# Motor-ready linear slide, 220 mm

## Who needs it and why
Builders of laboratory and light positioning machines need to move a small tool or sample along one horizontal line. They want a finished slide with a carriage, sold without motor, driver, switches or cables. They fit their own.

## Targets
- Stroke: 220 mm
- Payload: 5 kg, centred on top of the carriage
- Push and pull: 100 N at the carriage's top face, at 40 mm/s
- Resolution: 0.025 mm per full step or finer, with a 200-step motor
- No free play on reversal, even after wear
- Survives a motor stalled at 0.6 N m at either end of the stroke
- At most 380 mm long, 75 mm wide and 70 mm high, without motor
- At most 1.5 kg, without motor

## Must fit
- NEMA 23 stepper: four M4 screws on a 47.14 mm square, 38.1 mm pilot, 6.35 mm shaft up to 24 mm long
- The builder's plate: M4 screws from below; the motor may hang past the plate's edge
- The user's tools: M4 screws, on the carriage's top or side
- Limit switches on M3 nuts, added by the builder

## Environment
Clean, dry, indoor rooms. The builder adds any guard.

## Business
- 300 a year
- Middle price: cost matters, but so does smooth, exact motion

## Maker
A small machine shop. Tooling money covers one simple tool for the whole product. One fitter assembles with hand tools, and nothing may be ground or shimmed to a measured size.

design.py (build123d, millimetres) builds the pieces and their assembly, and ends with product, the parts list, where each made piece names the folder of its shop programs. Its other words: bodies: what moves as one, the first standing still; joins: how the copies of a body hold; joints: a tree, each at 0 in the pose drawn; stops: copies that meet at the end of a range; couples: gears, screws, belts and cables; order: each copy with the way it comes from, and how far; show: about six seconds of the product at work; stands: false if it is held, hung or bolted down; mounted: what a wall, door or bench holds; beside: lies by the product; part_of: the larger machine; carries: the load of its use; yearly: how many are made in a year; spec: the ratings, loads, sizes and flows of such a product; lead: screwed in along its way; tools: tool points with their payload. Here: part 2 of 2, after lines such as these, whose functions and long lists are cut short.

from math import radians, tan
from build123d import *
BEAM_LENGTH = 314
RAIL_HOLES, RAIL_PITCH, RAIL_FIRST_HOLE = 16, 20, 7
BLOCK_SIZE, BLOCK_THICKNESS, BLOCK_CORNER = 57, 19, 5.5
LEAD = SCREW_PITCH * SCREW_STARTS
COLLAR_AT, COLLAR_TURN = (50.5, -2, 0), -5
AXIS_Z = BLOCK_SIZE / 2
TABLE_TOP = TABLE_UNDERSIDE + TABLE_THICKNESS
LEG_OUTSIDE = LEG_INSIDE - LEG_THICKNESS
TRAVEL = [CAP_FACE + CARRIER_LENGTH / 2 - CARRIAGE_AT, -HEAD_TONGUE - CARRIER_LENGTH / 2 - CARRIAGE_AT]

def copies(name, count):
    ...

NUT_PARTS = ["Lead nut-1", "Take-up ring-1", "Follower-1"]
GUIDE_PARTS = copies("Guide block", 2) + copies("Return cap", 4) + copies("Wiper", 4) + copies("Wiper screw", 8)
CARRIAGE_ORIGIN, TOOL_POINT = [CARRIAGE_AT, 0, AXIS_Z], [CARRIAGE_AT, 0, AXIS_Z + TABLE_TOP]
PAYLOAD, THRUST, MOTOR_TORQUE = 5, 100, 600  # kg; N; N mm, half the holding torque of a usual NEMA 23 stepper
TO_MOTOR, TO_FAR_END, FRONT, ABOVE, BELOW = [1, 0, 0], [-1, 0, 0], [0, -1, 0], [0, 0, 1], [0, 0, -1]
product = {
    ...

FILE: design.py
    "stops": [
        {"joint": "travel", "at": TRAVEL[0], "between": ["Nut carrier-1", "End cap-1"]},
        {"joint": "travel", "at": TRAVEL[1], "between": ["Nut carrier-1", "Bearing head-1"]},
    ],
    "tools": [{"on": "Carriage-1", "at": TOOL_POINT, "payload_kg": PAYLOAD}],
    # The preload nut takes 1.5 N m against the flats on the screw's tail, the bearing ring 7 N m, the nose nut 2 N m.
    # Lining up comes last: the hanger screws are tightened with the carriage at the far end, then the block screws with it at the motor end.
    "order": [
        {"put": ["Beam-1"]},
        {"put": ["Nut strip-1"], "from": TO_MOTOR, "travel": BEAM_LENGTH + 5},
        {"put": ["Rail-1"], "from": FRONT, "travel": 20},
        {"put": copies("Rail screw", RAIL_HOLES), "from": FRONT, "travel": 20},
        {"put": GUIDE_PARTS, "from": TO_FAR_END, "travel": 165},
        {"group": "head", "steps": [
            {"put": ["Bearing head-1"]},
            {"put": ["Drive bearing outer ring-1", "Drive bearing inner ring-1"], "from": TO_MOTOR, "travel": 45},
            {"put": ["Drive bearing outer ring-2", "Drive bearing inner ring-2"], "from": TO_MOTOR, "travel": 40},
            {"put": ["Bearing ring-1"], "from": TO_MOTOR, "travel": 35}]},
        {"group": "drive", "steps": [
            {"put": ["Nut carrier-1"]},
            {"put": NUT_PARTS, "from": TO_FAR_END, "travel": 55},
            {"put": ["Nose nut-1"], "from": TO_MOTOR, "travel": 15},
            {"put": ["Lead screw-1"], "from": TO_MOTOR, "travel": 152, "lead": LEAD, "at": CARRIAGE_ORIGIN},
            {"put": ["@head"], "from": TO_MOTOR, "travel": 35},
            {"put": ["Shim-1"], "from": TO_MOTOR, "travel": 35},
            {"put": ["Preload nut-1"], "from": TO_MOTOR, "travel": 35},
            {"put": ["Clamp hub-1"], "from": TO_MOTOR, "travel": 25},
            {"put": ["Hub screw-1"], "from": BELOW, "travel": 25},
            {"put": ["Coupling disc-1"], "from": TO_MOTOR, "travel": 20},
            {"put": ["Motor hub-1"], "from": TO_MOTOR, "travel": 15}]},
        {"put": ["@drive"], "from": TO_MOTOR, "travel": BEAM_LENGTH},
        {"put": ["Motor block-1"], "from": TO_MOTOR, "travel": 25},
        {"put": copies("Block screw", 4), "from": TO_MOTOR, "travel": 40},
        {"group": "cap", "steps": [
            {"put": ["End cap-1"]},
            {"put": ["Far bearing outer ring-1", "Far bearing inner ring-1"], "from": TO_MOTOR, "travel": 15}]},
        {"put": ["@cap"], "from": TO_FAR_END, "travel": 25},
        {"put": copies("Cap screw", 4), "from": TO_FAR_END, "travel": 20},
        {"put": ["Carriage-1"], "from": FRONT, "travel": 60},
        {"put": copies("Guide screw", 8), "from": FRONT, "travel": 20},
        {"put": copies("Hanger washer", 2), "from": ABOVE, "travel": 15},
        {"put": copies("Hanger screw", 2), "from": ABOVE, "travel": 25},
        {"put": ["Clamp collar-1"], "from": ABOVE, "travel": 20},
        {"put": ["Collar screw-1"], "from": [tan(radians(-COLLAR_TURN)), 1, 0], "travel": 15},
    ],
    "show": [
        {"move": {"screw": (TRAVEL[1] - 2) * 360 / LEAD}, "seconds": 2},
        {"move": {"screw": (TRAVEL[0] + 2) * 360 / LEAD}, "seconds": 3},
        {"move": {"screw": 0}, "seconds": 1.2},
    ],
    "carries": [{"on": ["Carriage-1"], "newtons": 10 * PAYLOAD}],
    "part_of": "positioning machine, whose builder fits the motor and its driver",
    "stands": False,
    "mounted": ["Beam-1"],  # by M4 screws from below, with the motor block over an edge
    "beside": ["Clamp collar-1", "Collar screw-1"],
    "spec": {
        "grams": 1100,
        "size": [None, BLOCK_SIZE / 2 - LEG_OUTSIDE, AXIS_Z + TABLE_TOP],
        "mates": [["Motor block-1", "NEMA 23"]],
        "work": [{"drive": "screw", "by": "motor", "out": "travel", "travel": TRAVEL[1] - TRAVEL[0], "newtons": THRUST, "rated": MOTOR_TORQUE}],
        "loads": [{"on": "Carriage-1", "newtons": THRUST, "way": way, "at": TOOL_POINT} for way in (TO_MOTOR, TO_FAR_END)],
    },
}
